Subject: small camera head for our classroom robots

Hello,

We sell robot kits to schools and hobby builders, and we need a small pan-tilt camera mount so that a robot can look around without turning its chassis. It will be sold as a kit that the buyer puts together with simple hand tools, without glue. We expect to sell 100,000 a year.

The camera is cased, 30 x 30 x 9 mm, and weighs up to 50 g. Its flat cable, 4 mm wide, leaves at the lower edge, 9 mm right of the middle seen from the front, and must not swing loose. The camera should go in and come out without tools. It has to pan 90 degrees to each side, and tilt from straight down to 60 degrees above level. A quarter turn of pan with the camera on should take no more than half a second.

Space on the robots is tight. With the camera in, the head must stay under 80 mm high at every tilt, and inside a 70 mm radius about the pan axis, not counting loose leads. Without the camera it should weigh no more than 45 g.

Please build it round two SG90-pattern 9 g servos, which our buyers already know. The body is 22.8 x 12.2 mm and 32.3 mm over the tabs, with a 4.8 mm, 21-tooth output spline. We buy from several sources, and case widths run from 11.8 to 12.5 mm. Our robots supply 4.8 to 6 V.

Our chassis plates are up to 6 mm thick and have M2 clearance holes on a 27 x 31.5 mm rectangle. Use is indoors and dry, in short bursts, with the power on whenever a position must be held.

Regards

## Design

**What the two axes must carry**

The camera weighs 0.49 N. In its seat its centre lies 17.5 mm from the tilt axis, so it asks 0.49 x 0.0175 = 0.009 N m at the worst angle. The servo stalls at 0.12 N m on 4.8 V, and I allow a third of that, 0.04 N m, in steady use. Direct drive on the output spline is enough.

Pan works against inertia. A quarter turn in 0.5 s, half speeding up and half slowing down, needs 25 rad/s² and peaks at 360 degrees/s. The camera, 45.5 mm out, counts 1.0e-4 kg m² and the rest of the head about 0.3e-4. The motor's rotor, seen through 261:1, counts ½ x 0.0011 x 0.0027² x 261² = 2.7e-4. The total of 4.0e-4 x 25 gives 0.010 N m. If torque falls evenly to zero at 500 degrees/s, 0.034 N m is left at the peak speed.

For strength, the worst case is a stalled servo on 6 V, about 0.12 x 6/4.8 = 0.15 N m.

**Keeping the head under 80 mm**

The obvious layout puts the tilt axis straight above the pan axis. Face down, the camera then hangs 18 mm below the tilt axis and must clear the pan servo, whose upper end is 34.5 mm above the floor. The axis would stand at 52.5 mm or more. The camera's far corner swings at 31.7 mm, so the head would reach 84 mm.

I move the tilt axis 28 mm forward, so that the camera drops in front of the pan servo. The axis comes down to 40.5 mm and the highest point to 72.2 mm. The price is overhang: the camera puts 0.49 x 0.0455 = 0.022 N m of overturning moment on the pan servo's plain bearing.

The pan servo could stand in the base with its shaft up, which would keep its lead still. That needs a tall housing and a bridge over the servo. I turn the servo shaft down and let it ride with the yoke. The base stays a plate, and the servo body becomes the core on which the yoke closes. Its lead then has to move.

**A yoke that closes on the servo**

A one-piece yoke needs side actions for the bearings in its arms. Two halves, split at the servo's middle and moulded along the tilt axis, have the arm, bearing, window and servo pocket all in the line of draw. That costs a second tool, which 100,000 a year carries.

The pan servo needs no screws of its own. Its tabs lie in grooves, where tapered crush ribs take up the play. Two 2 x 12 tapping screws, 30 mm apart, squeeze the halves onto the case. The seam stays 0.5 mm open on a 12.2 mm case, 0.1 mm on an 11.8 mm case and 0.8 mm on a 12.5 mm case, so the screws grip the servo as long as the mouldings keep to size. Spigots on one half enter the other by 1.75 mm, with 0.05 mm of play a side, and line up the two tilt bearings.

**Two bearings for the tilt**

With one arm, the camera would hang 13 mm to the side of the tilt servo's bearing, whose bore is only 0.8 mm long. I use two arms. On one side the servo's single horn lies in a raised rim. The rim tapers to the horn's size at its floor, and the hub is a light press in its bore, so the joint has no play when screwed down. At stall the horn's tip pushes with 0.15/0.012 = 12.5 N, which the rim takes. A blunt 1.5 x 3 screw holds the horn from inside the arm. Its head is sunk until 1.5 mm of nylon lies under it, so the other 1.5 mm runs through the horn and ends level with its face. A pointed 5 mm screw would stand 2 mm out there and could scratch a finger.

On the other side a 4.6 mm moulded pin runs in a 4.9 mm hole in the platform's ear. The end play is 0.4 mm on a 12.2 mm case and 0.1 mm on the widest one.

**Holding the camera and the tilt servo**

The platform is a 2 mm plate with the tilt servo behind it and the camera in front. Two lugs take the servo's tabs with two 2 x 7 screws. Lips above and below leave the camera 0.2 mm of play, and two barbed clips hold its sides.

Each clip is 0.9 mm thick and bends 1.2 mm at its barb, 9.3 mm up. With a rigid root the strain is 1.5 x 0.9 x 1.2/9.3² = 1.9%, under the 3.6% or so that handbooks allow for repeated bending of nylon that has taken up moisture. Spreading one clip with a finger frees the camera. The cable lies in a 4.5 mm notch, under two hooks 2.9 mm apart.

**Base and pan joint**

The cross horn that comes with the servo lies between low ribs, and four 1.5 mm screws enter it from below. At stall each carries about 0.15/(4 x 0.0076) = 5 N. The horn's long arms must be cut to 10 mm from the centre and pared to 4 mm wide, to fit inside the base's ring and between the ribs. The ring stiffens the floor, which is 1.6 mm thick over the hollow underside. It stops 1.3 mm short of the turning servo. The mounting holes are centred 3.7 mm to one side of the pan axis. M2 x 12 screws pass 1.8 mm of base, a 6 mm chassis plate and a 1.6 mm nut with length to spare.

**Four nylon mouldings**

All four pieces are injection moulded in black PA6, which is tough enough for the clips and self-tapping screws. Pin and ear are then nylon on nylon, a poor pair when dry; the weight there is under 1 N, but grease must be added to the assembly before release. The base and yoke halves come from straight-pull tools. On the platform, slots beside the clips let the core form the barbs, and one slide with three pins makes the lug and ear holes. Deep walls have 1 degree of draft, the clips and ear half a degree, and the lugs' servo side none. Servos, horns and steel screws are bought.

**Leads and servo travel**

Each servo's three-wire lead hangs in a free loop. A slip ring is not needed for 180 degrees. The builder must leave slack, about 30 mm for the pan by estimate, and sweep both axes before use.

The servos' stops are 102 degrees to each side. Pan keeps 12 degrees in hand at each end, of which half a spline tooth can take 8.6. The tilt horn goes on four teeth round, which leaves at least 20 degrees at both ends before that half tooth.

**Order of assembly**

1. Drive both servos to their places in the travel and screw the ready-trimmed cross horn into the base.
2. Screw the single horn into its arm, fit the tilt servo to it and drive the centre screw.
3. Slide in the pan servo, close the second yoke half and drive the clamp screws.
4. Bring the platform from the front and slide it 2.5 mm sideways, onto the pin and the servo's tabs. Nothing has to be sprung apart. Drive the two servo screws.
5. Set the head on the cross horn and drive its centre screw through the base.
6. Bolt down the base, with the pan turned aside to reach the two screws under the yoke, and clip in the camera.

Every piece comes off again in reverse order.

**Check against the brief**

- Height: met, 72.2 mm of 80 at the worst tilt with the camera in.
- Radius: met, 61.6 mm of 70 at the camera's far corner.
- Mass: 37 g by estimate against 45 g; to be weighed.
- Pan, 90 degrees each way: met with the stops as drawn, 102 - 8.6 = 93.4 degrees. Other sources' servos may stop sooner, so each type must be measured; only those that reach 98.6 degrees each way will surely do.
- Tilt: met, but face down the camera passes only 0.6 mm in front of the yoke and touches it 2 degrees further on. The controller must trim the zero and keep to the limit. At 60 degrees up, the two servos are 4.7 mm apart.
- Quarter turn in 0.5 s: the torque is there; to be tested with real friction and leads.
- Camera and cable: the seat fits both. The push needed is estimated at 11 to 24 N and is to be tested. The platform must be held from behind: 20 N, 44 mm above the pan servo's bearing, would otherwise load it with 0.9 N m.
- Case widths: the yoke and the platform take the whole range, but an 11.8 mm case leaves 0.1 mm between platform and pin-side arm. Moulding tolerances can use up that gap, and the equally small ones at the seam and the ear. They must be added up, and room made where the sum asks for it. The low ribs at the tilt servo's tabs stand 6.25 mm from the tilt axis, half the width of a 12.5 mm case. At 6.1 mm they would push such a servo 0.15 mm off its place, against 0.1 mm of play round its screws. The screws alone place a narrower servo; to be tested.
- Chassis plate: met, with holes on 27 x 31.5 mm and 1.8 + 6 + 1.6 = 9.4 mm of the 12 mm screw used.
- Supply: met, the servos take 4.8 to 6 V.
- Hand tools and no glue: met, with a screwdriver and pliers for the nuts. Trimming the horn also takes side cutters and a knife, a nuisance I accept in order to use the supplied part, but not in a pupil's hands. It is done before the kit is packed, at the cost of one more operation.

Other weak spots are the pan servo's plain bearing, whose wear is to be tested, and the tilt horn's short screw, which has only 1.3 mm of full thread in the horn; its hold is to be tested. The two pointed screws in the platform's lugs stand 7 - 2.5 - 2.3 = 2.2 mm out, where a finger that holds the platform from behind can meet the upper one. Before release they must give way to blunt 2 x 5 screws, which end 0.2 mm out with their full thread still through the lug; the model still shows the 7 mm screws. There is no brake, so a position is held only under power, as the brief foresees; that takes about 0.01 of the 0.04 N m allowed. Dry indoor use asks nothing special of nylon and nickelled steel.

design.py (build123d, millimetres) builds the pieces and their assembly, and ends with product, the parts list, where each made piece names the folder of its shop programs. Its other words: bodies: what moves as one, the first standing still; joins: how the copies of a body hold; joints: a tree, each at 0 in the pose drawn; couples: gears, screws, belts and cables; cables: drawn only; order: each copy with the way it comes from, and how far; show: about six seconds of the product at work; stands: false if it is held, hung or bolted down; mounted: what a wall, door or bench holds; beside: lies by the product; carries: the load of its use; yearly: how many are made in a year; spec: the ratings, loads, sizes and flows of such a product; drives: what moves each axis; tools: tool points with their payload. Part 1 of 2:

FILE: design.py
"""Pan-tilt camera mount: four nylon mouldings on two 9 g servos."""
from math import acos, asin, atan2, cos, degrees, dist, isclose, pi, radians, sin, tan

from build123d import *


DRAFT = 1  # degrees, on the mouldings' deep walls
LEAN = tan(radians(DRAFT))
SLIGHT_LEAN = tan(radians(0.5))  # draft of the clips and the ear
LEAD_IN, ROOT_R = 0.3, 0.4  # chamfer at mouths and ends, radius of inside corners
ON_FLOOR = (Align.CENTER, Align.CENTER, Align.MIN)

# Servo, SG90 standard. Origin: on the output axis, in the underside of the tabs; the lead leaves at +x.
CASE_L, CASE_W, CASE_R, CASE_EDGE = 22.8, 12.2, 0.8, 0.2
CASE_END = 6.1  # output axis to the nearer end
CASE_MID = CASE_L / 2 - CASE_END
CASE_TOP, CASE_SEAM, CASE_BOTTOM = 6.8, -9.5, -15.9
CASE_WALL = 0.8
TAB_SPAN, TAB_T = 32.3, 2.5
TAB_PITCH, TAB_HOLE, TAB_SLIT = 27.8, 2.2, 1.1
COLLAR_R, PIN_COLLAR_R, COLLAR_TOP = 5.8, 2.8, 10.8
SPLINE_D, SPLINE_TOP = 4.8, 13.8
SPLINE_TEETH, SPLINE_DEPTH, SPLINE_PLAY, SPLINE_LEAD_IN = 21, 0.25, 0.02, 0.15
SPLINE_PILOT = (1.6, 4)  # diameter, depth
CORNER_IN, CORNER_BOSS_R, CORNER_RECESS, CORNER_DEPTH = 1.2, 1, 2.5, 1.2
CASE_SCREW_D, CASE_SCREW_L = 1, 19
CASE_BEVEL = 2.2  # bottom edge at the lead's end
CASE_MARK_D, CASE_MARK_X, CASE_MARK_PITCH, TAB_MARK_D, TAB_MARK_PITCH = 2.6, -13.6, 5.6, 2, 7.4  # round marks on the top cover
WIRE_D, LEAD_Z = 1.1, -12
PLUG_L, PLUG_W, PLUG_T, PLUG_PITCH = 14, 7.9, 2.7, 2.54  # three-way 2.54 mm servo socket

# Inside the servo: four spur stages (module, pinion, wheel), 261 to 1
STAGES = [(0.2, 9, 47), (0.25, 10, 38), (0.3, 8, 32), (0.4, 7, 23)]
PRESSURE_ANGLE = 20
SHIFT, BACKLASH, DEDENDUM, LONGEST_TIP = 0.5, 0.15, 1.2, 1.3  # in modules
PIN_X = -STAGES[3][0] * (STAGES[3][1] + STAGES[3][2]) / 2
MOTOR_X = PIN_X - STAGES[0][0] * (STAGES[0][1] + STAGES[0][2]) / 2
GEAR_LEVELS = [(0.3, 1.4, 3.2), (1.7, 2.9, 5.6), (3.3, 5.2, 9.2)]  # wheel's underside, its top, pinion's top
OUTPUT_LEVELS = (5.7, 9.1)
SERVO_TRAVEL = 102  # each way to the stops: 90, half a tooth of the spline (8.6) and the overshoot
STOP_SPAN, STOP_W, STOP_R = 30, 1.2, (3, 4.2)  # tab on the output gear, shoulders in the collar
STOP_ANGLE = SERVO_TRAVEL + degrees(asin(STOP_W / 2 / STOP_R[0]))
AXLE_D, RUNNING = 1.2, 0.06  # centre pin and potentiometer shaft, and the play on them
AXLE_SEAT, KEY_FLATS = 1.6, 0.8
MOTOR_D, MOTOR_FLATS, MOTOR_L, MOTOR_CAN = 10, 8, 11.6, 1.1  # can and magnets together
MOTOR_SHAFT, MOTOR_BOSS, MOTOR_TAG_Y = 0.8, 3.6, 3.4
ARMATURE_D, ARMATURE_L = 5.4, 6.5
POT_W, POT_H, POT_ROTOR_D = 9, 3.6, 6
POT_LEG_X, POT_LEG_PITCH, POT_LEG_D = -5.4, 2.5, 0.6
BOARD_L, BOARD_W, BOARD_T, BOARD_Z = 19.6, 9, 0.8, -12.55
CAPACITOR, CAPACITOR_X = (2, 1.25, 1), -7.6  # 0805
CHIP_L, CHIP_W, CHIP_H, CHIP_SPAN, CHIP_PITCH, CHIP_X = 4.9, 3.9, 1.5, 6, 1.27, -0.9  # SOP-8

# Horns. Origin: on the axis, where the spline's end bears.
HORN_FACE, HORN_T, HORN_SOCKET, HORN_HUB_R = 1.8, 1.5, 2.5, 3.5
HORN_WEB, HORN_RECESS_D, HORN_BORE = 0.8, 4.8, 2.3
HORN_HOLE, HORN_FIRST, HORN_PITCH = 1.1, 4.2, 2
SINGLE_L, LONG_L, ARM_TIP_R = 12, 15.5, 2.1  # to the centre of the round tip
SHORT_L, SHORT_FIRST, CROSS_W = 6.6, 5, 4
TRIMMED_L = 10  # long arms of the cross horn, cut short and narrow to fit the base

# Base. Origin: on the pan axis, in the underside.
BASE_L, BASE_W, BASE_T, BASE_R, BASE_EDGE = 37, 33, 3, 2.5, 0.5
BASE_OFFSET = 3.7  # the plate's middle from the axis, along its long side
MOUNT_PITCH, MOUNT_HOLE = (27, 31.5), 2.4  # for M2
MOUNT_RECESS_D, MOUNT_RECESS = 4.2, 1.2  # for a pan head 4 across
HOLLOW, HOLLOW_RIM, HOLLOW_BOSS_R, HOLLOW_R = 1.4, 1.5, 3.2, 0.6  # underside, with room for the screw heads
RING_D, RING_WALL, RING_TOP = 23.8, 1.1, 10.5
SEAT_W, SEAT_R, SEAT_RIB, SEAT_H, SEAT_ROOT_R = 4.3, 3, 0.9, 1.5, 0.25
ACCESS_D, SMALL_CLEAR = 5.7, 1.7
EJECTOR_D, EJECTOR_AT, MARK_DEPTH = 4, 8, 0.15
SEAT_X, SEAT_Y = HORN_FIRST + 2 * HORN_PITCH, SHORT_FIRST + HORN_PITCH
SEAT_HOLES = [(SEAT_X, 0), (0, SEAT_Y), (-SEAT_X, 0), (0, -SEAT_Y)]

# Yoke halves. Origin: on the pan axis, in the seam's middle, at the clamp's underside; x forward, y up, z out from the seam.
# The outline is given at the seam.
TILT_X, TILT_H = 28, 27
CLAMP_L, CLAMP_OUT, CLAMP_H, CLAMP_R = 36.4, 9.2, 10.5, 2.4
CLAMP_FRONT, CLAMP_REAR = CASE_MID + CLAMP_L / 2, CASE_MID - CLAMP_L / 2
CLAMP_BEVEL, BEVEL_DRAFT = 2, 6  # top rear edge; it runs out toward the flank
LEDGE_OUT, LEDGE_H, CREASE_H = 12.2, 8.1, 12.3
ARM_OUT, ARM_T, ARM_EDGE = 16.2, 2.1, 0.5
FLANK_FOOT, FLANK_TOP, FLANK_R = 12, 13, 1  # inner side of the flank
TIP_R, THROAT_R, KNEE_R = 5.3, 2, 4
KNEE, BACK_ANGLE = (13, 30.1), 37.3
WINDOW_FRONT, WINDOW_H, WINDOW_TOP_L, WINDOW_R = 17.8, (13.6, 23), 4.9, 1.2
GUSSET_PITCH, GUSSET_T, GUSSET_H = 14.6, 1.4, 5.1
SERVO_PLAY = 0.25
GROOVE_H = 5.1  # the grooves' upper side, which rests on the tabs
SEAM_GAP = 0.5  # the halves close on the servo and not on each other, for cases 11.8 to 12.5 wide
SEAM = SEAM_GAP / 2
JAW_L = 3  # each end of the window's floor bears on the case, where its end wall backs it
CRUSH = 0.05  # tapered ribs and seats give way by this
CRUSH_RIB_R = (0.1, 0.45)  # at the seam and at the groove's floor; it wedges the tab up against the groove's upper side
SPIGOT_L, SPIGOT_RIM, SPIGOT_PLAY = 2, 0.8, 0.05  # each end block of the horn half enters the pin half, which lines up the tilt bearings
SOCKET_FLOOR = SPIGOT_L + SEAM_GAP
RELIEF, RELIEF_H, RELIEF_R = 1.4, (1.6, 8.8), 0.3  # cores out the side wall
BLOCK_RELIEF = (26, 4.8)  # cores out the end blocks
CLAMP_SCREW_PITCH, CLAMP_SCREW_SEAT, CLAMP_RECESS_D = 30, 7.2, 4.1
CLAMP_SCREW_H = 7
CLEAR_D, PILOT_D, CLAMP_PILOT_L = 2.2, 1.6, 8  # for 2 mm tapping screws
PIVOT_D, PIVOT_L, SHOULDER_D, SHOULDER_T = 4.6, 2.9, 6.8, 0.4
ARM_MARK = (17.5, 26.5)  # ejector's mark inside the pin's arm
RIM_H, RIM_WALL, RIM_PLAY, RIM_EDGE = 2, 0.85, 0.15, 0.25  # the play is at the mouth, and none at the floor
ARM_HOLES = (HORN_FIRST + HORN_PITCH, HORN_FIRST + 3 * HORN_PITCH)  # behind the tilt axis, at the horn's second and fourth holes; one screw is used
HEAD_RECESS_W, HEAD_RECESS = 3.2, 1.1  # inside the arm, so that the blunt screw runs through the horn and ends level with its face
CLAMP_SCREWS = [(CASE_MID + side * CLAMP_SCREW_PITCH / 2, CLAMP_SCREW_H) for side in (-1, 1)]

# Platform. Origin: on the tilt axis, midway across the plate; x toward the ear, y up, z toward the payload.
PLATE_W, PLATE_H, PLATE_T, PLATE_R, PLATE_EDGE = 36, 38, 2, 7.5, 0.5
PLATE_BACK, PLATE_TOP = 7, 27.5
PLATE_FACE, PLATE_BOTTOM = PLATE_BACK + PLATE_T, PLATE_TOP - PLATE_H
APRON_X = (-13, 13.8)  # passes between the arms with the platform face down, 0.5 clear of the nearer
APRON_R, HORN_NOTCH_Y, EAR_NOTCH_Y, NOTCH_R = 1.1, -0.5, -4.1, 0.7
SLOT_X, SLOT_Y = (11.3, 15), (3, 17.6)
CAMERA_W, CAMERA_H, CAMERA_D, CAMERA_PLAY = 30, 30, 9, 0.2  # the cased camera that the seat takes, and its play between the lips
CLIP_T, CLIP_L, CLIP_TIP_R, CLIP_CORNER_R = 0.9, 11.5, 0.25, 0.6
CLIP_GRIP, CLIP_GRIP_L = 0.4, 2.5  # the clip's head stands this far into the camera's side, after a ramp this long
BARB, BARB_LAND, BARB_ANGLE, BARB_DRAW = 0.8, 0.3, 65, 0.1  # its holding face begins under the camera's front, and draws it onto the plate
LIP_T, LIP_H, LIP_LEAD_IN = 1.2, 2.3, 0.6
UPPER_LIP_W, LOWER_LIP_W, LOWER_LIP_AT = 15, 6.4, (-2.8, -7.2)
REST_T, REST_H = 1, 1.8  # two ribs on the lower lip, on which the camera stands
REST_Y = PLATE_TOP - LIP_T - CAMERA_H - CAMERA_PLAY  # face down, the camera passes 0.6 in front of the clamp
CABLE_NOTCH_X, CABLE_NOTCH_TOP = (6.9, 11.4), -7.3
PRONG_Y, PRONG_W, PRONG_T, PRONG_H, PRONG_HOOK, PRONG_LAND = -8.9, 1.4, 1.8, 3.5, 0.8, 0.5  # hold the payload's cable
EAR_X, EAR_R, EAR_T, EAR_TOP, FLARE_TOP = 17.2, 3.9, 1.8, 14, 19.5
EAR_PLAY, END_PLAY = 0.3, 0.4  # on the pin, and to its shoulder
LUG_T, LUG_R, LUG_ROOT, LOWER_LUG_R = 2.4, 2.1, 5.5, 1.4
TAB_SEAT, TAB_SEAT_Z = (2, 1), 6.25  # a low rib at each lug's root, half the widest case (12.5) from the axis
BRACE_L, BRACE_H, BRACE_T = 6.2, 4.5, 1.4
PAD_H, PADS = 0.15, [((-8.8, 15.7), (8.2, 9.8)), ((-11.7, -9.8), (10, 2.4)), ((9.3, -3.5), (8.4, 4.9))]  # corner, size
MARK_D, MARK_AT = 5.4, (11, 22.4)
UPPER_LUG_Y, LOWER_LUG_Y = CASE_MID + TAB_PITCH / 2, CASE_MID - TAB_PITCH / 2

# Screws (diameter, length). The tapping screws form their own threads, which keeps them from shaking loose.
CLAMP_SCREW = (2, 12)  # ends 1.2 short of its blind hole's floor
CENTRE_SCREW = (2, 4)  # comes with the servo; a longer one would bottom in the spline
SERVO_SCREW, SMALL_SCREW = (2, 7), (1.5, 5)  # lugs and horns are thin: the full thread runs right through, and the points stand out
BLUNT_SCREW = (1.5, 3)  # in the tilt horn, where a finger can reach its end
MOUNT_SCREW, NUT_FLATS, NUT_H = (2, 12), 4, 1.6
TAPPING_HEAD, MACHINE_HEAD = (1.9, 0.83), (2, 0.8)  # across and high, in diameters; machine screws to ISO 7045, nuts to ISO 4032
TAPPING_POINT, MACHINE_POINT = (0.1, 0.8), (0.38, 0.12)  # radius at the tip and length, in diameters

# Where the links lie with the kit assembled, the pan at mid travel and the platform upright
PAN_SERVO_Z = BASE_T + HORN_FACE + SPLINE_TOP
YOKE_Z = PAN_SERVO_Z - GROOVE_H
TILT_Z = YOKE_Z + TILT_H
TILT_SERVO_Y = HORN_FACE + SPLINE_TOP - ARM_OUT - RIM_H
PLATFORM_Y = ARM_OUT + SHOULDER_T + END_PLAY - EAR_X
LUG_X = TILT_SERVO_Y - PLATFORM_Y
PLATFORM_BORES = [(EAR_X, 0, PIVOT_D + EAR_PLAY, EAR_T), *((LUG_X, y, PILOT_D, LUG_T) for y in (UPPER_LUG_Y, LOWER_LUG_Y))]
PAN_RANGE, TILT_RANGE = [-90, 90], [-90, 60]  # the controller keeps to these; past face down the camera meets the yoke after 2 degrees, the empty platform after 5


def polar(r, angle):
    return (r * cos(radians(angle)), r * sin(radians(angle)))


def corners_at(sketch, *points):
    return [sketch.vertices().sort_by_distance((*point, 0))[0] for point in points]


def edges_at(part, z):
    """The edges that lie in the level z."""
    return part.edges().filter_by(lambda edge: all(abs((edge @ t).Z - z) < 1e-4 for t in (0, 0.5, 1)))


def tangent_point(centre, r, point, side):
    """Where a line from the point touches the circle, on its left (1) or right (-1) as seen from the centre."""
    angle = atan2(point[1] - centre[1], point[0] - centre[0]) + side * acos(r / dist(centre, point))
    return (centre[0] + r * cos(angle), centre[1] + r * sin(angle))


def teardrop(r_hub, r_tip, length):
    """Two circles and their tangents, along +x."""
    angle = 90 - degrees(asin((r_hub - r_tip) / length))
    (x0, y0), (x1, y1) = polar(r_hub, angle), polar(r_tip, angle)
    with BuildSketch() as shape:
        with BuildLine():
            ThreePointArc((x0, y0), (-r_hub, 0), (x0, -y0))
            Line((x0, -y0), (length + x1, -y1))
            ThreePointArc((length + x1, -y1), (length + r_tip, 0), (length + x1, y1))
            Line((length + x1, y1), (x0, y0))
        make_face()
    return shape.sketch


# ---------------------------------------------------------------- mouldings


def cross_channel(width, r):
    with BuildSketch() as channel:
        Rectangle(BASE_W, width)
        Rectangle(width, BASE_W)
        fillet(channel.vertices().sort_by_distance((0, 0, 0))[:4], r)
    return channel.sketch


def base_hollow():
    with BuildSketch() as hollow:
        with Locations((0, BASE_OFFSET)):
            Rectangle(BASE_W - 2 * HOLLOW_RIM, BASE_L - 2 * HOLLOW_RIM)
            with GridLocations(*MOUNT_PITCH, 2, 2):
                Circle(HOLLOW_BOSS_R, mode=Mode.SUBTRACT)
        fillet(hollow.vertices(), HOLLOW_R)
    return hollow.sketch


def seat_ribs():
    """Four angled ribs, between which the cross horn lies."""
    with BuildPart() as ribs:
        with BuildSketch(Plane.XY.offset(BASE_T)):
            add(cross_channel(SEAT_W + 2 * SEAT_RIB, SEAT_R - SEAT_RIB))
            add(cross_channel(SEAT_W, SEAT_R), mode=Mode.SUBTRACT)
        extrude(amount=SEAT_H)
        fillet(edges_at(ribs, BASE_T + SEAT_H), LEAD_IN)
        with BuildSketch(Plane.XY.offset(BASE_T)):  # the floor that they blend into
            Circle(BASE_W)
        extrude(amount=-ROOT_R)
        fillet(edges_at(ribs, BASE_T).filter_by(lambda edge: not edge.is_closed and edge.length > 2 * SEAT_RIB), SEAT_ROOT_R)
        Cylinder((RING_D - RING_WALL) / 2, RING_TOP, align=ON_FLOOR, mode=Mode.INTERSECT)
    return ribs.part


def make_base():
    with BuildPart() as base:
        with BuildSketch():
            with Locations((0, BASE_OFFSET)):
                RectangleRounded(BASE_W, BASE_L, BASE_R)
        extrude(amount=BASE_T, taper=DRAFT)
        fillet(edges_at(base, BASE_T), BASE_EDGE)
        extrude(base_hollow(), amount=HOLLOW, mode=Mode.SUBTRACT)
        fillet(edges_at(base, HOLLOW), ROOT_R)
        with BuildSketch(Plane.XZ):  # ring
            inner, outer, lean = RING_D / 2 - RING_WALL, RING_D / 2, (RING_TOP - BASE_T) * LEAN
            Polygon((inner, BASE_T), (outer, BASE_T), (outer - lean, RING_TOP), (inner + lean, RING_TOP), align=None)
        revolve(axis=Axis.Z)
        fillet(edges_at(base, BASE_T).filter_by(lambda edge: edge.is_closed), ROOT_R)
        fillet(edges_at(base, RING_TOP), LEAD_IN)
        add(seat_ribs())
        with Locations((0, 0, BASE_T)):
            Hole(ACCESS_D / 2)
            with Locations(*SEAT_HOLES):
                Hole(SMALL_CLEAR / 2)
            with PolarLocations(EJECTOR_AT, 4, start_angle=45):
                Cylinder(EJECTOR_D / 2, 2 * MARK_DEPTH, mode=Mode.SUBTRACT)
        with Locations((0, BASE_OFFSET, BASE_T)):
            with GridLocations(*MOUNT_PITCH, 2, 2):
                CounterBoreHole(MOUNT_HOLE / 2, MOUNT_RECESS_D / 2, MOUNT_RECESS)
    return base.part


def yoke_outline():
    """Clamp and arm, seen along the tilt axis."""
    pivot, throat = (TILT_X, TILT_H), (CLAMP_FRONT, TILT_H - TIP_R)
    heel = (CLAMP_REAR, KNEE[1] - (KNEE[0] - CLAMP_REAR) * tan(radians(BACK_ANGLE)))
    crown = tangent_point(pivot, TIP_R, KNEE, -1)
    with BuildSketch() as outline:
        with BuildLine():
            Polyline(crown, KNEE, heel, (CLAMP_REAR, 0), (CLAMP_FRONT, 0), throat, (TILT_X, throat[1]))
            ThreePointArc((TILT_X, throat[1]), (TILT_X + TIP_R, TILT_H), crown)
        make_face()
        fillet(corners_at(outline, (CLAMP_REAR, 0), (CLAMP_FRONT, 0)), CLAMP_R)
        fillet(corners_at(outline, throat), THROAT_R)
        fillet(corners_at(outline, KNEE), KNEE_R)
    return outline.sketch


def yoke_section():
    """(y, z) section through clamp, ledge, flank and arm."""
    top, inside = TILT_H + 2 * TIP_R, ARM_OUT - ARM_T
    flank = [(CLAMP_H + FLANK_FOOT * LEAN, FLANK_FOOT), (FLANK_TOP, inside)]
    ledge = [(CREASE_H, ARM_OUT), (LEDGE_H, LEDGE_OUT), (LEDGE_H - (LEDGE_OUT - CLAMP_OUT) * LEAN, CLAMP_OUT)]
    with BuildSketch() as section:
        Polygon((-CLAMP_R, SEAM), (CLAMP_H, SEAM), *flank, (top, inside), (top, ARM_OUT), *ledge, (-CLAMP_R, CLAMP_OUT), align=None)
        fillet(corners_at(section, *flank), FLANK_R)
        fillet(corners_at(section, ledge[2]), ROOT_R)
    return section.sketch


def spigot_outline(rim):
    """The clamp's face at the seam, less a rim; the servo's window parts it in two."""
    with BuildSketch() as outline:
        with Locations((CASE_MID, CLAMP_H / 2)):
            Rectangle(CLAMP_L, CLAMP_H)
        fillet(outline.vertices().group_by(Axis.Y)[0], CLAMP_R)
        chamfer(corners_at(outline, (CLAMP_REAR, CLAMP_H)), CLAMP_BEVEL)
        offset(amount=-rim)
    return outline.sketch


def yoke_pockets(face):
    """All that is open toward the seam: the servo's window, the tabs' grooves, the reliefs and the rear bevel. face: the level at which the grooves begin."""
    floor, mouth = CASE_W / 2, min(face, SEAM)
    grown = SERVO_PLAY + 2 * (floor - face) * LEAN
    with BuildSketch(Plane.XY.offset(mouth)) as window:
        with Locations((CASE_MID, CLAMP_H / 2)):
            Rectangle(CASE_L + SERVO_PLAY + 2 * (floor - mouth) * LEAN, 2 * CLAMP_H)
    with BuildSketch(Plane.XY.offset(face)) as grooves:
        with Locations((CASE_MID, GROOVE_H - (TAB_T + SERVO_PLAY) / 2)):
            Rectangle(TAB_SPAN + grown, TAB_T + grown)
    with BuildPart() as pockets:
        extrude(window.sketch, amount=floor - mouth, taper=DRAFT)
        fillet(edges_at(pockets, floor), ROOT_R)
        extrude(grooves.sketch, amount=floor - face, taper=DRAFT)
        with BuildSketch(Plane.XY.offset(face)):
            with Locations((CASE_MID, GROOVE_H)):
                RectangleRounded(*BLOCK_RELIEF, 2 * ROOT_R)
        extrude(amount=floor - face, taper=DRAFT)
        for opening in (window, grooves):
            extrude(offset(opening.sketch, LEAD_IN, kind=Kind.INTERSECTION, mode=Mode.PRIVATE), amount=2 * LEAD_IN, taper=45)
        with Locations((CASE_MID, GROOVE_H - TAB_T + CRUSH - CRUSH_RIB_R[1], SEAM)):  # crush ribs
            with GridLocations(TAB_PITCH, 0, 2, 1):
                Cone(*CRUSH_RIB_R, floor - SEAM, align=ON_FLOOR, mode=Mode.SUBTRACT)
        with Locations((CASE_MID, CLAMP_H / 2, floor)):  # clear of the case between the jaws
            Box(CASE_L - 2 * JAW_L, 2 * CLAMP_H, SERVO_PLAY, align=ON_FLOOR)
        with BuildSketch(Plane.XY.offset(floor)):
            with Locations((CASE_MID, sum(RELIEF_H) / 2)):
                RectangleRounded(CASE_L - RELIEF, RELIEF_H[1] - RELIEF_H[0], ROOT_R)
        extrude(amount=RELIEF)
        fillet(edges_at(pockets, floor + RELIEF), RELIEF_R)
        with BuildSketch():
            with Locations((CLAMP_REAR, CLAMP_H)):
                RegularPolygon(CLAMP_BEVEL, 4)
        extrude(amount=FLANK_FOOT, taper=BEVEL_DRAFT)
    return pockets.part


def spigot_socket():
    with BuildPart() as socket:
        extrude(spigot_outline(SPIGOT_RIM), amount=SOCKET_FLOOR)
        extrude(Plane.XY.offset(SEAM) * spigot_outline(SPIGOT_RIM - LEAD_IN), amount=2 * LEAD_IN, taper=45)
    return socket.part


def head_recess():
    with BuildPart() as recess:
        with BuildSketch(Plane.XY.offset(ARM_OUT - ARM_T)):
            with Locations((TILT_X - sum(ARM_HOLES) / 2, TILT_H)):
                SlotCenterToCenter(ARM_HOLES[1] - ARM_HOLES[0], HEAD_RECESS_W)
        extrude(amount=HEAD_RECESS)
    return recess.part


def yoke_blank():
    """What both halves share."""
    with BuildPart() as half:
        extrude(yoke_outline(), amount=ARM_OUT, taper=DRAFT)
        extrude(Plane.YZ * yoke_section(), amount=CLAMP_L, both=True, mode=Mode.INTERSECT)
        with BuildSketch(Plane.XY.offset(ARM_OUT)) as window:
            low, high = WINDOW_H
            knee = WINDOW_FRONT - WINDOW_TOP_L
            Polygon((WINDOW_FRONT, low), (WINDOW_FRONT, high), (knee, high), (knee - (high - low) / tan(radians(BACK_ANGLE)), low), align=None)
            fillet(window.vertices(), WINDOW_R)
        extrude(amount=-ARM_T, mode=Mode.SUBTRACT)
        fillet(edges_at(half, ARM_OUT).filter_by(lambda edge: edge.center().Y > CREASE_H + ARM_EDGE), ARM_EDGE)
        fillet(edges_at(half, CLAMP_OUT).filter_by(lambda edge: edge.center().Y < GUSSET_H + ARM_EDGE), ARM_EDGE)
        with BuildSketch(*[Plane.YZ.offset(CASE_MID + side * GUSSET_PITCH / 2) for side in (-1, 1)]):  # gussets under the ledge
            Polygon((GUSSET_H, CLAMP_OUT), (LEDGE_H, CLAMP_OUT), (LEDGE_H, LEDGE_OUT), align=None)
        extrude(amount=GUSSET_T / 2, both=True)
    return half.part


def make_horn_half():
    """The horn's seat and the hub's bore taper, so that the horn's screw draws it in without play."""
    hub, tip, top = HORN_HUB_R + RIM_PLAY, ARM_TIP_R + RIM_PLAY, ARM_OUT + RIM_H
    pivot, inside = Location((TILT_X, TILT_H), 180), ARM_OUT - ARM_T
    with BuildPart() as half:
        add(yoke_blank())
        with BuildSketch(Plane.XY.offset(SEAM)):  # spigot
            add(spigot_outline(SPIGOT_RIM + SPIGOT_PLAY))
        extrude(amount=-SEAM - SPIGOT_L)
        chamfer(edges_at(half, -SPIGOT_L), LEAD_IN)
        add(yoke_pockets(-SPIGOT_L), mode=Mode.SUBTRACT)
        with BuildSketch(Plane.XY.offset(top)):  # rim round the horn
            add(pivot * teardrop(hub + RIM_WALL, tip + RIM_WALL, SINGLE_L))
        extrude(amount=-RIM_H - ARM_EDGE)
        fillet(edges_at(half, top), RIM_EDGE)
        with BuildSketch(Plane.XY.offset(top)):
            add(pivot * teardrop(hub, tip, SINGLE_L))
        extrude(amount=-HORN_T, taper=degrees(atan2(RIM_PLAY, HORN_T)), mode=Mode.SUBTRACT)
        chamfer(half.faces().sort_by(Axis.Z)[-1].inner_wires()[0].edges(), LEAD_IN)
        with Locations((TILT_X, TILT_H, inside)):
            Cone(HORN_HUB_R - CRUSH / 2, HORN_HUB_R, top - HORN_T - inside, align=ON_FLOOR, mode=Mode.SUBTRACT)
            with Locations(*[(-r, 0) for r in ARM_HOLES]):
                Hole(SMALL_CLEAR / 2)
        add(head_recess(), mode=Mode.SUBTRACT)
        with Locations(*[(x, y, -SPIGOT_L) for x, y in CLAMP_SCREWS]):
            Cylinder(PILOT_D / 2, CLAMP_PILOT_L, align=ON_FLOOR, mode=Mode.SUBTRACT)
        chamfer(edges_at(half, -SPIGOT_L).filter_by(lambda edge: edge.is_closed), LEAD_IN)
    return half.part


def make_pin_half():
    with BuildPart() as half:
        add(yoke_blank())
        add(spigot_socket(), mode=Mode.SUBTRACT)
        add(yoke_pockets(SOCKET_FLOOR), mode=Mode.SUBTRACT)
        with Locations((TILT_X, TILT_H, ARM_OUT)):
            Cylinder(SHOULDER_D / 2, SHOULDER_T, align=ON_FLOOR)
            Cylinder(PIVOT_D / 2, PIVOT_L, align=ON_FLOOR)
        chamfer(edges_at(half, ARM_OUT + PIVOT_L), LEAD_IN)
        fillet(edges_at(half, ARM_OUT + SHOULDER_T).sort_by(SortBy.RADIUS)[0], LEAD_IN)
        with Locations(*CLAMP_SCREWS):
            Hole(CLEAR_D / 2, CLAMP_OUT)
            with Locations((0, 0, CLAMP_SCREW_SEAT)):
                depth = ARM_OUT - CLAMP_SCREW_SEAT
                Cone(CLAMP_RECESS_D / 2, CLAMP_RECESS_D / 2 + depth * LEAN, depth, align=ON_FLOOR, mode=Mode.SUBTRACT)
        with Locations((*ARM_MARK, ARM_OUT - ARM_T)):
            Cylinder(EJECTOR_D / 2, 2 * MARK_DEPTH, mode=Mode.SUBTRACT)
        mirror(about=Plane.XY, mode=Mode.REPLACE)
    return half.part


def plate_outline():
    """It flares a little on one side, to carry the ear."""
    half, ear = PLATE_W / 2, EAR_X + EAR_T
    top, bottom = [(half, PLATE_TOP), (-half, PLATE_TOP)], [(x, PLATE_BOTTOM) for x in APRON_X]
    notches = [(-half, HORN_NOTCH_Y), (APRON_X[0], HORN_NOTCH_Y), (APRON_X[1], EAR_NOTCH_Y)]
    with BuildSketch() as outline:
        Polygon(*top, *notches[:2], *bottom, notches[2], (ear, EAR_NOTCH_Y), (ear, EAR_TOP), (half, FLARE_TOP), align=None)
        fillet(corners_at(outline, *top), PLATE_R)
        fillet(corners_at(outline, *bottom), APRON_R)
        fillet(corners_at(outline, *notches), NOTCH_R)
    return outline.sketch


def clip_inner_side():
    """(x, z) up a clip's inner side: the leaf, the ramp to its head, and the barb's holding face."""
    head = CAMERA_D - BARB_DRAW
    leaf, x = head - CLIP_GRIP_L, CAMERA_W / 2 - CLIP_GRIP
    return [
        (SLOT_X[1], PLATE_FACE),
        (SLOT_X[1] - leaf * SLIGHT_LEAN, PLATE_FACE + leaf),
        (x, PLATE_FACE + head),
        (x - BARB, PLATE_FACE + head + BARB / tan(radians(BARB_ANGLE))),
    ]


def clip():
    """Springs aside on a ramp that runs out in its round tip, and hooks over the camera; the slot beside it frees the barb in the mould."""
    inner, outer = clip_inner_side(), SLOT_X[1] + CLIP_T
    crest = (inner[-1][0], inner[-1][1] + BARB_LAND)
    x, z = outer - CLIP_L * SLIGHT_LEAN - CLIP_TIP_R, PLATE_FACE + CLIP_L - CLIP_TIP_R
    start, end = tangent_point((x, z), CLIP_TIP_R, (outer, PLATE_FACE), 1), tangent_point((x, z), CLIP_TIP_R, crest, -1)
    with BuildPart() as leaf:
        with BuildSketch(Plane.XZ):
            with BuildLine():
                Polyline(end, crest, *inner[::-1], (outer, PLATE_FACE), start)
                ThreePointArc(start, (x, z + CLIP_TIP_R), end)
            make_face()
        extrude(amount=-PLATE_TOP)
        with BuildSketch(Plane.YZ) as side:
            with Locations((sum(SLOT_Y) / 2, PLATE_FACE)):
                Trapezoid(SLOT_Y[1] - SLOT_Y[0], CLIP_L + CLIP_TIP_R / 2, 90 - DRAFT, align=(Align.CENTER, Align.MIN))
            fillet(side.vertices().group_by(Axis.Y)[-1], CLIP_CORNER_R)
        extrude(amount=PLATE_W, mode=Mode.INTERSECT)
    return leaf.part


def lips():
    """Above and below the camera, each with a lead-in. The camera stands on the lower lip's two ribs."""
    x, y = LOWER_LIP_AT
    with BuildPart() as part:
        with Locations((0, PLATE_TOP - LIP_T / 2, PLATE_FACE - PLATE_T / 2)):
            Box(UPPER_LIP_W, LIP_T, LIP_H + PLATE_T / 2, align=ON_FLOOR)
        chamfer(edges_at(part, PLATE_FACE + LIP_H).sort_by(Axis.Y)[0], LIP_LEAD_IN)
        with Locations((x, y, PLATE_FACE)):
            Box(LOWER_LIP_W, LIP_T, LIP_H, align=ON_FLOOR)
            with GridLocations(LOWER_LIP_W - REST_T, 0, 2, 1):
                Box(REST_T, REST_Y - y, REST_H, align=(Align.CENTER, Align.MIN, Align.MIN))
        chamfer(edges_at(part, PLATE_FACE + REST_H).group_by(Axis.Y)[-1], LIP_LEAD_IN)
    return part.part


def prong_inner_side():
    """(x, z) up the inner side of the cable notch's outer prong, to the edge of its hook."""
    x, z = CABLE_NOTCH_X[1], PLATE_FACE + PRONG_H - PRONG_W
    return [(x, PLATE_FACE), (x, z), (x - PRONG_HOOK, z)]


def prong():
    with BuildPart() as hook:
        with BuildSketch(Plane.XZ):
            inner, outer, tip = prong_inner_side(), CABLE_NOTCH_X[1] + PRONG_T, PLATE_FACE + PRONG_H
            Polygon((outer, PLATE_FACE), (outer - PRONG_H * LEAN, tip), (inner[0][0], tip), (inner[2][0], inner[2][1] + PRONG_LAND), *inner[::-1], align=None)
        extrude(amount=PLATE_H)
        with BuildSketch(Plane.YZ) as side:
            with Locations((PRONG_Y, PLATE_FACE)):
                Trapezoid(PRONG_W, PRONG_H, 90 - DRAFT, align=(Align.CENTER, Align.MIN))
            fillet(side.vertices().group_by(Axis.Y)[-1], PLATE_EDGE)
        extrude(amount=PLATE_W, mode=Mode.INTERSECT)
    return hook.part


def lug_outline(y, r, roots):
    """(y, z): a round tip about the tilt axis' level at y, with straight sides down to the roots on the plate's middle plane."""
    low, high = ((root, PLATE_BACK + PLATE_T / 2) for root in roots)
    start, end = tangent_point((y, 0), r, low, 1), tangent_point((y, 0), r, high, -1)
    with BuildSketch() as outline:
        with BuildLine():
            Polyline(end, high, low, start)
            ThreePointArc(start, (y, -r), end)
        make_face()
    return outline.sketch


def lower_lug_outline(top):
    root = PLATE_BACK + PLATE_T / 2
    with BuildSketch() as outline:
        with Locations(Location(((PLATE_BOTTOM + top) / 2, root), 180)):
            Trapezoid(top - PLATE_BOTTOM, root + LUG_R, 90 - DRAFT, align=(Align.CENTER, Align.MIN))
        fillet(outline.vertices().group_by(Axis.Y)[0], LOWER_LUG_R)
    return outline.sketch


def wall_on_back(outline, x, t, leans):
    """A lug or the ear, from x to x + t at its root. leans: the draft of its two sides."""
    root, tip = PLATE_BACK + PLATE_T / 2, -EAR_R - PLATE_EDGE
    with BuildPart() as wall:
        extrude(Plane.YZ * outline, amount=PLATE_W, both=True)
        with BuildSketch(Plane.XZ):
            Polygon((x, root), (x + (root - tip) * leans[0], tip), (x + t - (root - tip) * leans[1], tip), (x + t, root), align=None)
        extrude(amount=PLATE_H, both=True, mode=Mode.INTERSECT)
    return wall.part


def lug_brace():
    x = LUG_X + LUG_T / 2
    with BuildPart() as brace:
        with BuildSketch(Plane.XZ):
            Polygon((x, PLATE_BACK), (x, PLATE_BACK - BRACE_H), (x + LUG_T / 2 + BRACE_L, PLATE_BACK), align=None)
        extrude(amount=PLATE_H)
        with BuildSketch(Plane.YZ):
            with Locations(Location((LOWER_LUG_Y, PLATE_BACK), 180)):
                Trapezoid(BRACE_T, BRACE_H, 90 - DRAFT, align=(Align.CENTER, Align.MIN))
        extrude(amount=PLATE_W, both=True, mode=Mode.INTERSECT)
    return brace.part


def make_platform():
    servo_end = CASE_L / 2 + LEAD_IN
    with BuildPart() as platform:
        extrude(Plane.XY.offset(PLATE_BACK) * plate_outline(), amount=PLATE_T)
        fillet(platform.edges().filter_by(Axis.Z, reverse=True), PLATE_EDGE)
        with BuildSketch(Plane.XY.offset(PLATE_BACK)):  # slots and cable notch
            with Locations((0, sum(SLOT_Y) / 2)):
                with GridLocations(sum(SLOT_X), 0, 2, 1):
                    Rectangle(SLOT_X[1] - SLOT_X[0], SLOT_Y[1] - SLOT_Y[0])
            with Locations((CABLE_NOTCH_X[0], CABLE_NOTCH_TOP)):
                Rectangle(CABLE_NOTCH_X[1] - CABLE_NOTCH_X[0], PLATE_H, align=(Align.MIN, Align.MAX))
        extrude(amount=PLATE_T, mode=Mode.SUBTRACT)
        add(clip())
        mirror(clip(), about=Plane.YZ)
        fillet(edges_at(platform, PLATE_FACE).filter_by(lambda edge: isclose(abs(edge.center().X), SLOT_X[1] + CLIP_T)), ROOT_R)
        add(prong())
        mirror(prong(), about=Plane.YZ.offset(sum(CABLE_NOTCH_X) / 2))
        add(lips())
        add(wall_on_back(lug_outline(0, EAR_R, (EAR_NOTCH_Y, EAR_TOP)), EAR_X, EAR_T, (SLIGHT_LEAN, SLIGHT_LEAN)))
        for outline in (lug_outline(UPPER_LUG_Y, LUG_R, (CASE_MID + servo_end, UPPER_LUG_Y + LUG_ROOT)), lower_lug_outline(CASE_MID - servo_end)):
            add(wall_on_back(outline, LUG_X, LUG_T, (0, LEAN)))  # the servo's tabs lie on the square side
        with Locations((LUG_X, UPPER_LUG_Y, TAB_SEAT_Z), (LUG_X, LOWER_LUG_Y, TAB_SEAT_Z)):
            Box(*TAB_SEAT, PLATE_BACK - TAB_SEAT_Z, align=(Align.MAX, Align.CENTER, Align.MIN))
        add(lug_brace())
        with BuildSketch(Plane.XY.offset(PLATE_BACK)):  # pads beside the lugs and the ear
            for corner, size in PADS:
                with Locations(corner):
                    Rectangle(*size, align=Align.MIN)
        extrude(amount=-PAD_H)
        with Locations((*MARK_AT, PLATE_BACK)):
            Cylinder(MARK_D / 2, 2 * MARK_DEPTH, mode=Mode.SUBTRACT)
        for x, y, bore, depth in PLATFORM_BORES:
            with Locations(Plane((x, y, 0), z_dir=(-1, 0, 0))):
                CounterSinkHole(bore / 2, bore / 2 + LEAD_IN, depth, counter_sink_angle=90)
    return platform.part


# ---------------------------------------------------------------- the bought servo

CORNERS = [(-CASE_MID + a * (CASE_L / 2 - CORNER_IN), b * (CASE_W / 2 - CORNER_IN)) for a in (-1, 1) for b in (-1, 1)]
LEAD_W = 3 * WIRE_D + 2 * SERVO_PLAY
MOTOR_TOP, MOTOR_BOTTOM = -CASE_WALL, -CASE_WALL - MOTOR_L


def case_outline():
    with BuildSketch() as outline:
        with Locations((-CASE_MID, 0)):
            RectangleRounded(CASE_L, CASE_W, CASE_R)
    return outline.sketch


def case_room():
    with BuildSketch() as room:
        with Locations((-CASE_MID, 0)):
            Rectangle(CASE_L - 2 * CASE_WALL, CASE_W - 2 * CASE_WALL)
        with Locations(*CORNERS):
            Circle(CORNER_BOSS_R, mode=Mode.SUBTRACT)
    return room.sketch


def collar_outline(wall):
    with BuildSketch() as outline:
        Circle(COLLAR_R - wall)
        with Locations((PIN_X / 2, 0)):
            SlotCenterToCenter(-PIN_X, 2 * (PIN_COLLAR_R - wall))
    return outline.sketch


def motor_outline(wall=0):
    with BuildSketch() as outline:
        Circle(MOTOR_D / 2 - wall)
        Rectangle(MOTOR_FLATS - 2 * wall, MOTOR_D, mode=Mode.INTERSECT)
    return outline.sketch


def make_servo_top_cover():
    roof = COLLAR_TOP - CASE_WALL
    with BuildPart() as cover:
        extrude(case_outline(), amount=CASE_TOP)
        fillet(edges_at(cover, CASE_TOP), CASE_EDGE)
        with BuildSketch():  # tabs with slit holes
            with Locations((-CASE_MID, 0)):
                RectangleRounded(TAB_SPAN, CASE_W, CASE_R)
                with GridLocations(TAB_PITCH, 0, 2, 1):
                    Circle(TAB_HOLE / 2, mode=Mode.SUBTRACT)
                with GridLocations(TAB_SPAN, 0, 2, 1):
                    Rectangle(TAB_SPAN - TAB_PITCH, TAB_SLIT, mode=Mode.SUBTRACT)
        extrude(amount=TAB_T)
        extrude(collar_outline(0), amount=COLLAR_TOP)
        fillet(edges_at(cover, COLLAR_TOP), CASE_EDGE)
        extrude(case_room(), amount=CASE_TOP - CASE_WALL, mode=Mode.SUBTRACT)
        extrude(collar_outline(CASE_WALL), amount=roof, mode=Mode.SUBTRACT)
        with BuildSketch(Plane.XY.offset(roof)):  # shoulders that end the travel
            Polygon((0, 0), polar(COLLAR_R, STOP_ANGLE), polar(COLLAR_R, STOP_ANGLE + STOP_SPAN), align=None)
            mirror(about=Plane.XZ)
            Circle(STOP_R[0], mode=Mode.SUBTRACT)
        extrude(amount=OUTPUT_LEVELS[1] + SERVO_PLAY - roof)
        Cylinder(SPLINE_D / 2 + RUNNING, COLLAR_TOP, align=ON_FLOOR, mode=Mode.SUBTRACT)  # the output's plain bearing
        with Locations((PIN_X, 0, roof)):  # seat of the centre pin
            Cylinder(AXLE_D, 2 * (roof - GEAR_LEVELS[2][2] - 2 * RUNNING))
            Cylinder(AXLE_D / 2, 2 * CASE_WALL, align=(Align.CENTER, Align.CENTER, Align.MAX), mode=Mode.SUBTRACT)
        with Locations(*CORNERS):
            Cylinder(CASE_SCREW_D / 2, CASE_TOP - CASE_WALL, align=ON_FLOOR, mode=Mode.SUBTRACT)
        with Locations((CASE_MARK_X, 0, CASE_TOP)):
            with GridLocations(0, CASE_MARK_PITCH, 1, 2):
                Cylinder(CASE_MARK_D / 2, 2 * MARK_DEPTH, mode=Mode.SUBTRACT)
        with Locations((-CASE_MID, 0, TAB_T)):
            with GridLocations(TAB_PITCH, TAB_MARK_PITCH, 2, 2):
                Cylinder(TAB_MARK_D / 2, 2 * MARK_DEPTH, mode=Mode.SUBTRACT)
    return cover.part


def make_servo_middle_case():
    with BuildPart() as case:
        extrude(case_outline(), amount=CASE_SEAM)
        extrude(Plane.XY.offset(-CASE_WALL) * case_room(), amount=CASE_SEAM, mode=Mode.SUBTRACT)
        with BuildSketch():  # wall between motor and potentiometer, which seats the centre pin
            with Locations(((MOTOR_X + MOTOR_FLATS / 2 - POT_W / 2) / 2, 0)):
                Rectangle(-POT_W / 2 - MOTOR_X - MOTOR_FLATS / 2, CASE_W - CASE_WALL)
        extrude(amount=-CASE_WALL - POT_H / 2)
        with BuildSketch(Plane.XY.offset(CASE_SEAM)):  # tongue that closes the lead's notch
            with Locations((CASE_END - CASE_WALL / 2, 0)):
                Rectangle(CASE_WALL, LEAD_W)
        extrude(amount=LEAD_Z + WIRE_D / 2 + RUNNING - CASE_SEAM)
        with Locations((PIN_X, 0)):
            Cylinder(AXLE_D, GEAR_LEVELS[0][0] - RUNNING, align=ON_FLOOR)
            Hole(AXLE_D / 2, AXLE_SEAT)
        Cylinder(AXLE_D / 2 + LEAD_IN, GEAR_LEVELS[1][0] - RUNNING, align=ON_FLOOR)  # carries the second gear
        Hole(AXLE_D / 2 + RUNNING / 2, CASE_TOP)
        with Locations((MOTOR_X, 0)):
            Hole(MOTOR_BOSS / 2, CASE_TOP)
        with Locations(*CORNERS):
            Hole(CASE_SCREW_D / 2 + RUNNING)
    return case.part


def bottom_bevel(size):
    """Across the bottom edge at the lead's end, between the two screws."""
    with BuildPart() as bevel:
        with BuildSketch(Plane.XZ):
            Polygon((CASE_END, CASE_BOTTOM), (CASE_END, CASE_BOTTOM + size), (CASE_END - size, CASE_BOTTOM), align=None)
        extrude(amount=CASE_W / 2 - CORNER_IN - CORNER_RECESS / 2, both=True)
    return bevel.part


def make_servo_bottom_cover():
    with BuildPart() as cover:
        extrude(Plane.XY.offset(CASE_BOTTOM) * case_outline(), amount=CASE_SEAM - CASE_BOTTOM)
        fillet(edges_at(cover, CASE_BOTTOM), CASE_EDGE)
        extrude(Plane.XY.offset(CASE_BOTTOM + CASE_WALL) * case_room(), amount=-CASE_BOTTOM, mode=Mode.SUBTRACT)
        add(bottom_bevel(CASE_BEVEL + CASE_WALL / cos(pi / 4)))
        with Locations(*[(x, y, CASE_BOTTOM + LEAD_IN) for x, y in CORNERS]):  # seats of the screws
            Cylinder(CORNER_RECESS / 2 + LEAD_IN, CORNER_DEPTH + CASE_WALL - LEAD_IN, align=ON_FLOOR)
        extrude(case_outline(), amount=CASE_BOTTOM, mode=Mode.INTERSECT)
        with BuildSketch(Plane.XY.offset(CASE_BOTTOM)):  # recesses for the screws' heads
            with Locations((-CASE_MID, 0)):
                with GridLocations(CASE_L, CASE_W, 2, 2):
                    RectangleRounded(2 * CORNER_IN + CORNER_RECESS, 2 * CORNER_IN + CORNER_RECESS, CORNER_RECESS / 2)
        extrude(amount=CORNER_DEPTH, mode=Mode.SUBTRACT)
        with Locations(*[(x, y, CASE_BOTTOM) for x, y in CORNERS]):
            Cylinder(CASE_SCREW_D / 2 + RUNNING, -CASE_BOTTOM, align=ON_FLOOR, mode=Mode.SUBTRACT)
        add(bottom_bevel(CASE_BEVEL), mode=Mode.SUBTRACT)
        with Locations((CASE_END, 0, LEAD_Z - WIRE_D / 2 - RUNNING)):  # notch for the lead
            Box(3 * CASE_WALL, LEAD_W, -CASE_SEAM, align=ON_FLOOR, mode=Mode.SUBTRACT)
    return cover.part


def teeth(module, count, shift):
    """Involute spur teeth, the first on +x. Pinions are shifted out and their wheels in."""
    pitch_r, angle = module * count / 2, radians(PRESSURE_ANGLE)
    base_r = pitch_r * cos(angle)
    tip_r, root_r = pitch_r + module * min(1 + shift, LONGEST_TIP), pitch_r - module * (DEDENDUM - shift)
    at_pitch = (pi / 2 + 2 * shift * tan(angle) - BACKLASH / 2) / count + tan(angle) - angle

    def half_angle(r):
        roll = acos(min(base_r / r, 1))
        return degrees(at_pitch - tan(roll) + roll)

    foot_r = max(base_r, root_r)
    flank = [foot_r, (foot_r + tip_r) / 2, tip_r]
    with BuildSketch() as gear:
        with BuildLine():
            for k in range(count):
                middle, step = 360 * k / count, 360 / count
                up, down = ([polar(r, middle + side * half_angle(r)) for r in flank] for side in (-1, 1))
                gap = [(foot_r, middle + half_angle(foot_r)), (foot_r, middle + step - half_angle(foot_r))]
                if root_r < foot_r:
                    gap[1:1] = [(root_r, a) for _, a in gap]
                ThreePointArc(*up)
                Line(up[2], down[2])
                ThreePointArc(*down)
                Polyline(*[polar(r, a) for r, a in gap])
        make_face()
    return gear.sketch


def spline_outline(play=0):
    """SG90 output spline: 4.8 mm, 21 teeth."""
    with BuildSketch() as outline:
        radii = (SPLINE_D / 2 + play, SPLINE_D / 2 + play - SPLINE_DEPTH)
        Polygon(*[polar(radii[k % 2], 180 * k / SPLINE_TEETH) for k in range(2 * SPLINE_TEETH)], align=None)
    return outline.sketch


def keyed_end():
    with BuildSketch() as flats:
        Circle(AXLE_D / 2)
        Rectangle(KEY_FLATS, AXLE_D, mode=Mode.INTERSECT)
    return flats.sketch


def compound_gear(stage):
    """The wheel of one stage with the pinion of the next."""
    low, middle, top = GEAR_LEVELS[stage]
    (module, _, wheel), (next_module, pinion, _) = STAGES[stage : stage + 2]
    with BuildPart() as gear:
        extrude(Plane.XY.offset(low) * teeth(module, wheel, -SHIFT), amount=middle - low)
        extrude(Plane.XY.offset(middle) * teeth(next_module, pinion, SHIFT), amount=top - middle)
        Hole((AXLE_D + RUNNING) / 2, COLLAR_TOP)
    return gear.part


def make_servo_first_gear():
    return compound_gear(0)


def make_servo_second_gear():
    return compound_gear(1)


def make_servo_third_gear():
    return compound_gear(2)


def make_servo_output_gear():
    low, top = OUTPUT_LEVELS
    module, _, wheel = STAGES[3]
    roof = COLLAR_TOP - CASE_WALL - RUNNING
    with BuildPart() as gear:
        extrude(Plane.XY.offset(low) * teeth(module, wheel, -SHIFT), amount=top - low)
        with Locations((0, 0, top)):
            Cylinder(STOP_R[0] - LEAD_IN, roof - top, align=ON_FLOOR)  # thrust collar
            Cylinder(SPLINE_D / 2, COLLAR_TOP - top, align=ON_FLOOR)
            Box(STOP_R[1], STOP_W, roof - RUNNING - top, align=(Align.MIN, Align.CENTER, Align.MIN))  # stop tab
        extrude(Plane.XY.offset(COLLAR_TOP) * spline_outline(), amount=SPLINE_TOP - COLLAR_TOP)
        with BuildSketch(Plane.XZ):  # lead-in
            with Locations((SPLINE_D / 2, SPLINE_TOP)):
                RegularPolygon(SPLINE_DEPTH + SPLINE_LEAD_IN, 4)
        revolve(axis=Axis.Z, mode=Mode.SUBTRACT)
        with Locations((0, 0, SPLINE_TOP)):
            Hole(SPLINE_PILOT[0] / 2, SPLINE_PILOT[1])
        extrude(Plane.XY.offset(low) * keyed_end(), amount=top - low - CASE_WALL, mode=Mode.SUBTRACT)
    return gear.part


def make_servo_centre_pin():
    with BuildPart() as pin:
        with Locations((0, 0, -AXLE_SEAT)):
            Cylinder(AXLE_D / 2, AXLE_SEAT + COLLAR_TOP - CASE_WALL, align=ON_FLOOR)
    return pin.part


def make_servo_motor():
    with BuildPart() as motor:
        extrude(Plane.XY.offset(MOTOR_TOP) * motor_outline(), amount=-MOTOR_L)
        fillet(motor.edges().group_by(Axis.Z)[-1], LEAD_IN)
        with Locations((0, 0, BOARD_Z - BOARD_T - LEAD_IN)):  # bearing bosses at both ends
            Cylinder(MOTOR_BOSS / 2, BOARD_T + LEAD_IN - BOARD_Z - RUNNING, align=ON_FLOOR)
            with GridLocations(0, 2 * MOTOR_TAG_Y, 1, 2):  # solder tags
                Box(MOTOR_BOSS / 2, LEAD_IN, 2 * BOARD_T, align=ON_FLOOR)
        with Locations((0, 0, MOTOR_BOTTOM + MOTOR_CAN)):
            Cylinder(ARMATURE_D / 2 + SERVO_PLAY, MOTOR_L - 2 * MOTOR_CAN, align=ON_FLOOR, mode=Mode.SUBTRACT)
        Hole((MOTOR_SHAFT + RUNNING) / 2, -BOARD_Z)
    return motor.part


def make_servo_rotor():
    top = MOTOR_TOP - MOTOR_CAN - RUNNING
    with BuildPart() as rotor:
        with BuildSketch(Plane.XY.offset(top)):  # three poles
            Circle(ARMATURE_D / 2)
            with PolarLocations(ARMATURE_D / 2, 3):
                Rectangle(ARMATURE_D / 2, MOTOR_SHAFT, mode=Mode.SUBTRACT)
        extrude(amount=-ARMATURE_L)
        with Locations((0, 0, MOTOR_BOTTOM + MOTOR_CAN + RUNNING)):  # commutator
            Cylinder(MOTOR_SHAFT, MOTOR_L / 2, align=ON_FLOOR)
        with Locations((0, 0, MOTOR_BOTTOM)):
            Cylinder(MOTOR_SHAFT / 2, GEAR_LEVELS[1][0] - MOTOR_BOTTOM, align=ON_FLOOR)
    return rotor.part


def make_servo_pinion():
    module, pinion, _ = STAGES[0]
    with BuildPart() as gear:
        extrude(Plane.XY.offset(RUNNING) * teeth(module, pinion, SHIFT), amount=GEAR_LEVELS[1][0] - RUNNING)
        Hole(MOTOR_SHAFT / 2, CASE_TOP)
    return gear.part


def make_servo_potentiometer():
    low = -CASE_WALL - POT_H
    with BuildPart() as pot:
        with BuildSketch(Plane.XY.offset(low)):
            RectangleRounded(POT_W, CASE_W - 2 * CASE_WALL, POT_W / 3)
        extrude(amount=POT_H)
        with Locations((-POT_W / 2, 0, low)):  # terminal block
            Box(2 * (-POT_W / 2 - POT_LEG_X + POT_LEG_D), 2 * (POT_LEG_PITCH + POT_LEG_D), POT_H / 2, align=ON_FLOOR)
        with Locations((POT_LEG_X, 0, BOARD_Z - BOARD_T - LEAD_IN)):
            with GridLocations(0, POT_LEG_PITCH, 1, 3):
                Cylinder(POT_LEG_D / 2, low - BOARD_Z + BOARD_T + LEAD_IN, align=ON_FLOOR)
        with Locations((0, 0, low + CASE_WALL)):
            Cylinder(POT_ROTOR_D / 2 + SERVO_PLAY, POT_H - 2 * CASE_WALL, align=ON_FLOOR, mode=Mode.SUBTRACT)
        Hole((AXLE_D + RUNNING) / 2, CASE_TOP)
    return pot.part

def make_servo_wiper():
    low = -CASE_WALL - POT_H
    with BuildPart() as wiper:
        with Locations((0, 0, low + CASE_WALL + RUNNING)):
            Cylinder(POT_ROTOR_D / 2, POT_H - 2 * (CASE_WALL + RUNNING), align=ON_FLOOR)
        with Locations((0, 0, low)):
            Cylinder(AXLE_D / 2, OUTPUT_LEVELS[0] - low, align=ON_FLOOR)
        extrude(Plane.XY.offset(OUTPUT_LEVELS[0]) * keyed_end(), amount=OUTPUT_LEVELS[1] - OUTPUT_LEVELS[0] - CASE_WALL)
    return wiper.part


def make_servo_board():
    with BuildPart() as board:
        with BuildSketch(Plane.XY.offset(BOARD_Z)) as outline:
            with Locations((-CASE_MID, 0)):
                Rectangle(BOARD_L, BOARD_W)
            chamfer(outline.vertices(), CORNER_RECESS - CASE_WALL)
            with Locations((MOTOR_X, 0)):
                Circle(MOTOR_BOSS / 2, mode=Mode.SUBTRACT)
                with GridLocations(0, 2 * MOTOR_TAG_Y, 1, 2):
                    Rectangle(MOTOR_BOSS / 2, LEAD_IN, mode=Mode.SUBTRACT)
            with Locations((POT_LEG_X, 0)):
                with GridLocations(0, POT_LEG_PITCH, 1, 3):
                    Circle(POT_LEG_D / 2, mode=Mode.SUBTRACT)
        extrude(amount=-BOARD_T)
    return board.part


def make_servo_chip():
    """Pulse comparator and H-bridge in one SOP-8; origin under its middle."""
    with BuildPart() as chip:
        with BuildSketch():
            Rectangle(CHIP_L, CHIP_W)
        extrude(amount=CHIP_H, taper=5)
        with GridLocations(CHIP_PITCH, 0, 4, 1):
            Box(CHIP_PITCH / 3, CHIP_SPAN, CHIP_H / 3, align=ON_FLOOR)
    return chip.part


def make_servo_capacitor():
    with BuildPart() as capacitor:
        Box(*CAPACITOR, align=ON_FLOOR)
    return capacitor.part


def make_lead_socket():
    """Lies flat, with its mouth toward +x."""
    with BuildPart() as socket:
        Box(PLUG_L, PLUG_W, PLUG_T, align=(Align.MIN, Align.CENTER, Align.MIN))
        chamfer(socket.edges().filter_by(Axis.X).group_by(Axis.Z)[-1], LEAD_IN)  # keys it in a shrouded header
        with GridLocations(0, PLUG_PITCH, 1, 3):
            with Locations((PLUG_L, 0, PLUG_T / 2)):
                Box(PLUG_L / 2, WIRE_D, WIRE_D, mode=Mode.SUBTRACT)
            with Locations((PLUG_L * 0.6, 0, PLUG_T)):  # windows of the contacts' latches
                Box(PLUG_L / 4, PLUG_PITCH * 0.6, PLUG_T / 3, mode=Mode.SUBTRACT)
    return socket.part


# ---------------------------------------------------------------- horns and screws, bought


def horn_from(arms, holes):
    with BuildPart() as horn:
        with BuildSketch(Plane.XY.offset(HORN_FACE)):
            add(arms)
            with Locations(*holes):
                Circle(HORN_HOLE / 2, mode=Mode.SUBTRACT)
        extrude(amount=-HORN_T)
        with Locations((0, 0, -HORN_SOCKET)):
            Cylinder(HORN_HUB_R, HORN_SOCKET + HORN_FACE, align=ON_FLOOR)
        chamfer(horn.edges().group_by(Axis.Z)[0], LEAD_IN)
        extrude(spline_outline(SPLINE_PLAY), amount=HORN_SOCKET, dir=(0, 0, -1), mode=Mode.SUBTRACT)
        with Locations(Plane((0, 0, -HORN_SOCKET), z_dir=(0, 0, -1))):  # lead-in
            CounterSinkHole(HORN_BORE / 2, SPLINE_D / 2 + SPLINE_LEAD_IN, HORN_SOCKET, counter_sink_angle=90)
        with Locations((0, 0, HORN_FACE)):
            CounterBoreHole(HORN_BORE / 2, HORN_RECESS_D / 2, HORN_FACE - HORN_WEB)
    return horn.part


def hole_row(first, last, *angles):
    return [polar(first + k * HORN_PITCH, angle) for angle in angles for k in range(int((last - first) / HORN_PITCH + 1.5))]


def long_arms():
    with BuildSketch() as arms:
        with PolarLocations(0, 2):
            add(teardrop(HORN_HUB_R - LEAD_IN, ARM_TIP_R, LONG_L))
    return arms.sketch


def make_single_horn():
    return horn_from(teardrop(HORN_HUB_R, ARM_TIP_R, SINGLE_L), hole_row(HORN_FIRST, SINGLE_L, 0))


def make_double_horn():
    return horn_from(long_arms(), hole_row(HORN_FIRST, LONG_L, 0, 180))


def make_cross_horn():
    with BuildSketch() as arms:
        add(long_arms())
        SlotCenterToCenter(2 * SHORT_L, CROSS_W, rotation=90)
    return horn_from(arms.sketch, hole_row(HORN_FIRST, LONG_L, 0, 180) + hole_row(SHORT_FIRST, SHORT_L, 90, 270))


def make_trimmed_cross_horn():
    with BuildSketch() as arms:
        Rectangle(2 * TRIMMED_L, CROSS_W)
        SlotCenterToCenter(2 * SHORT_L, CROSS_W, rotation=90)
    return horn_from(arms.sketch, hole_row(HORN_FIRST, SEAT_X, 0, 180) + hole_row(SHORT_FIRST, SHORT_L, 90, 270))


def screw(d, length, head, point):
    """Pan head with a cross recess; origin under the head, the shank toward -z."""
    r, high = head[0] * d / 2, head[1] * d
    with BuildPart() as part:
        with BuildSketch(Plane.XZ):
            with BuildLine():
                Polyline((0.6 * r, high), (0, high), (0, -length), (point[0] * d, -length), (d / 2, point[1] * d - length), (d / 2, 0), (r, 0), (r, high / 2))
                RadiusArc((r, high / 2), (0.6 * r, high), -r / 2)
            make_face()
        revolve(axis=Axis.Z)
        with BuildSketch(Plane.XZ, Plane.YZ):
            Polygon((-0.55 * r, high), (-0.15 * r, high / 4), (0.15 * r, high / 4), (0.55 * r, high), align=None)
        extrude(amount=d / 8, both=True, mode=Mode.SUBTRACT)
    return part.part


def make_clamp_screw():
    return screw(*CLAMP_SCREW, TAPPING_HEAD, TAPPING_POINT)


def make_servo_screw():
    return screw(*SERVO_SCREW, TAPPING_HEAD, TAPPING_POINT)


def make_centre_screw():
    return screw(*CENTRE_SCREW, TAPPING_HEAD, TAPPING_POINT)


def make_horn_screw():
    return screw(*SMALL_SCREW, TAPPING_HEAD, TAPPING_POINT)


def make_blunt_horn_screw():
    return screw(*BLUNT_SCREW, TAPPING_HEAD, MACHINE_POINT)


def make_servo_case_screw():
    return screw(CASE_SCREW_D, CASE_SCREW_L, TAPPING_HEAD, MACHINE_POINT)


def make_mounting_screw():
    return screw(*MOUNT_SCREW, MACHINE_HEAD, MACHINE_POINT)


def make_mounting_nut():
    with BuildPart() as nut:
        with BuildSketch():
            RegularPolygon(NUT_FLATS / 2, 6, major_radius=False)
            Circle(MOUNT_SCREW[0] / 2, mode=Mode.SUBTRACT)
        extrude(amount=NUT_H)
    return nut.part


# ---------------------------------------------------------------- the assembly

YOKE = Pos(0, 0, YOKE_Z) * Plane.XZ.location
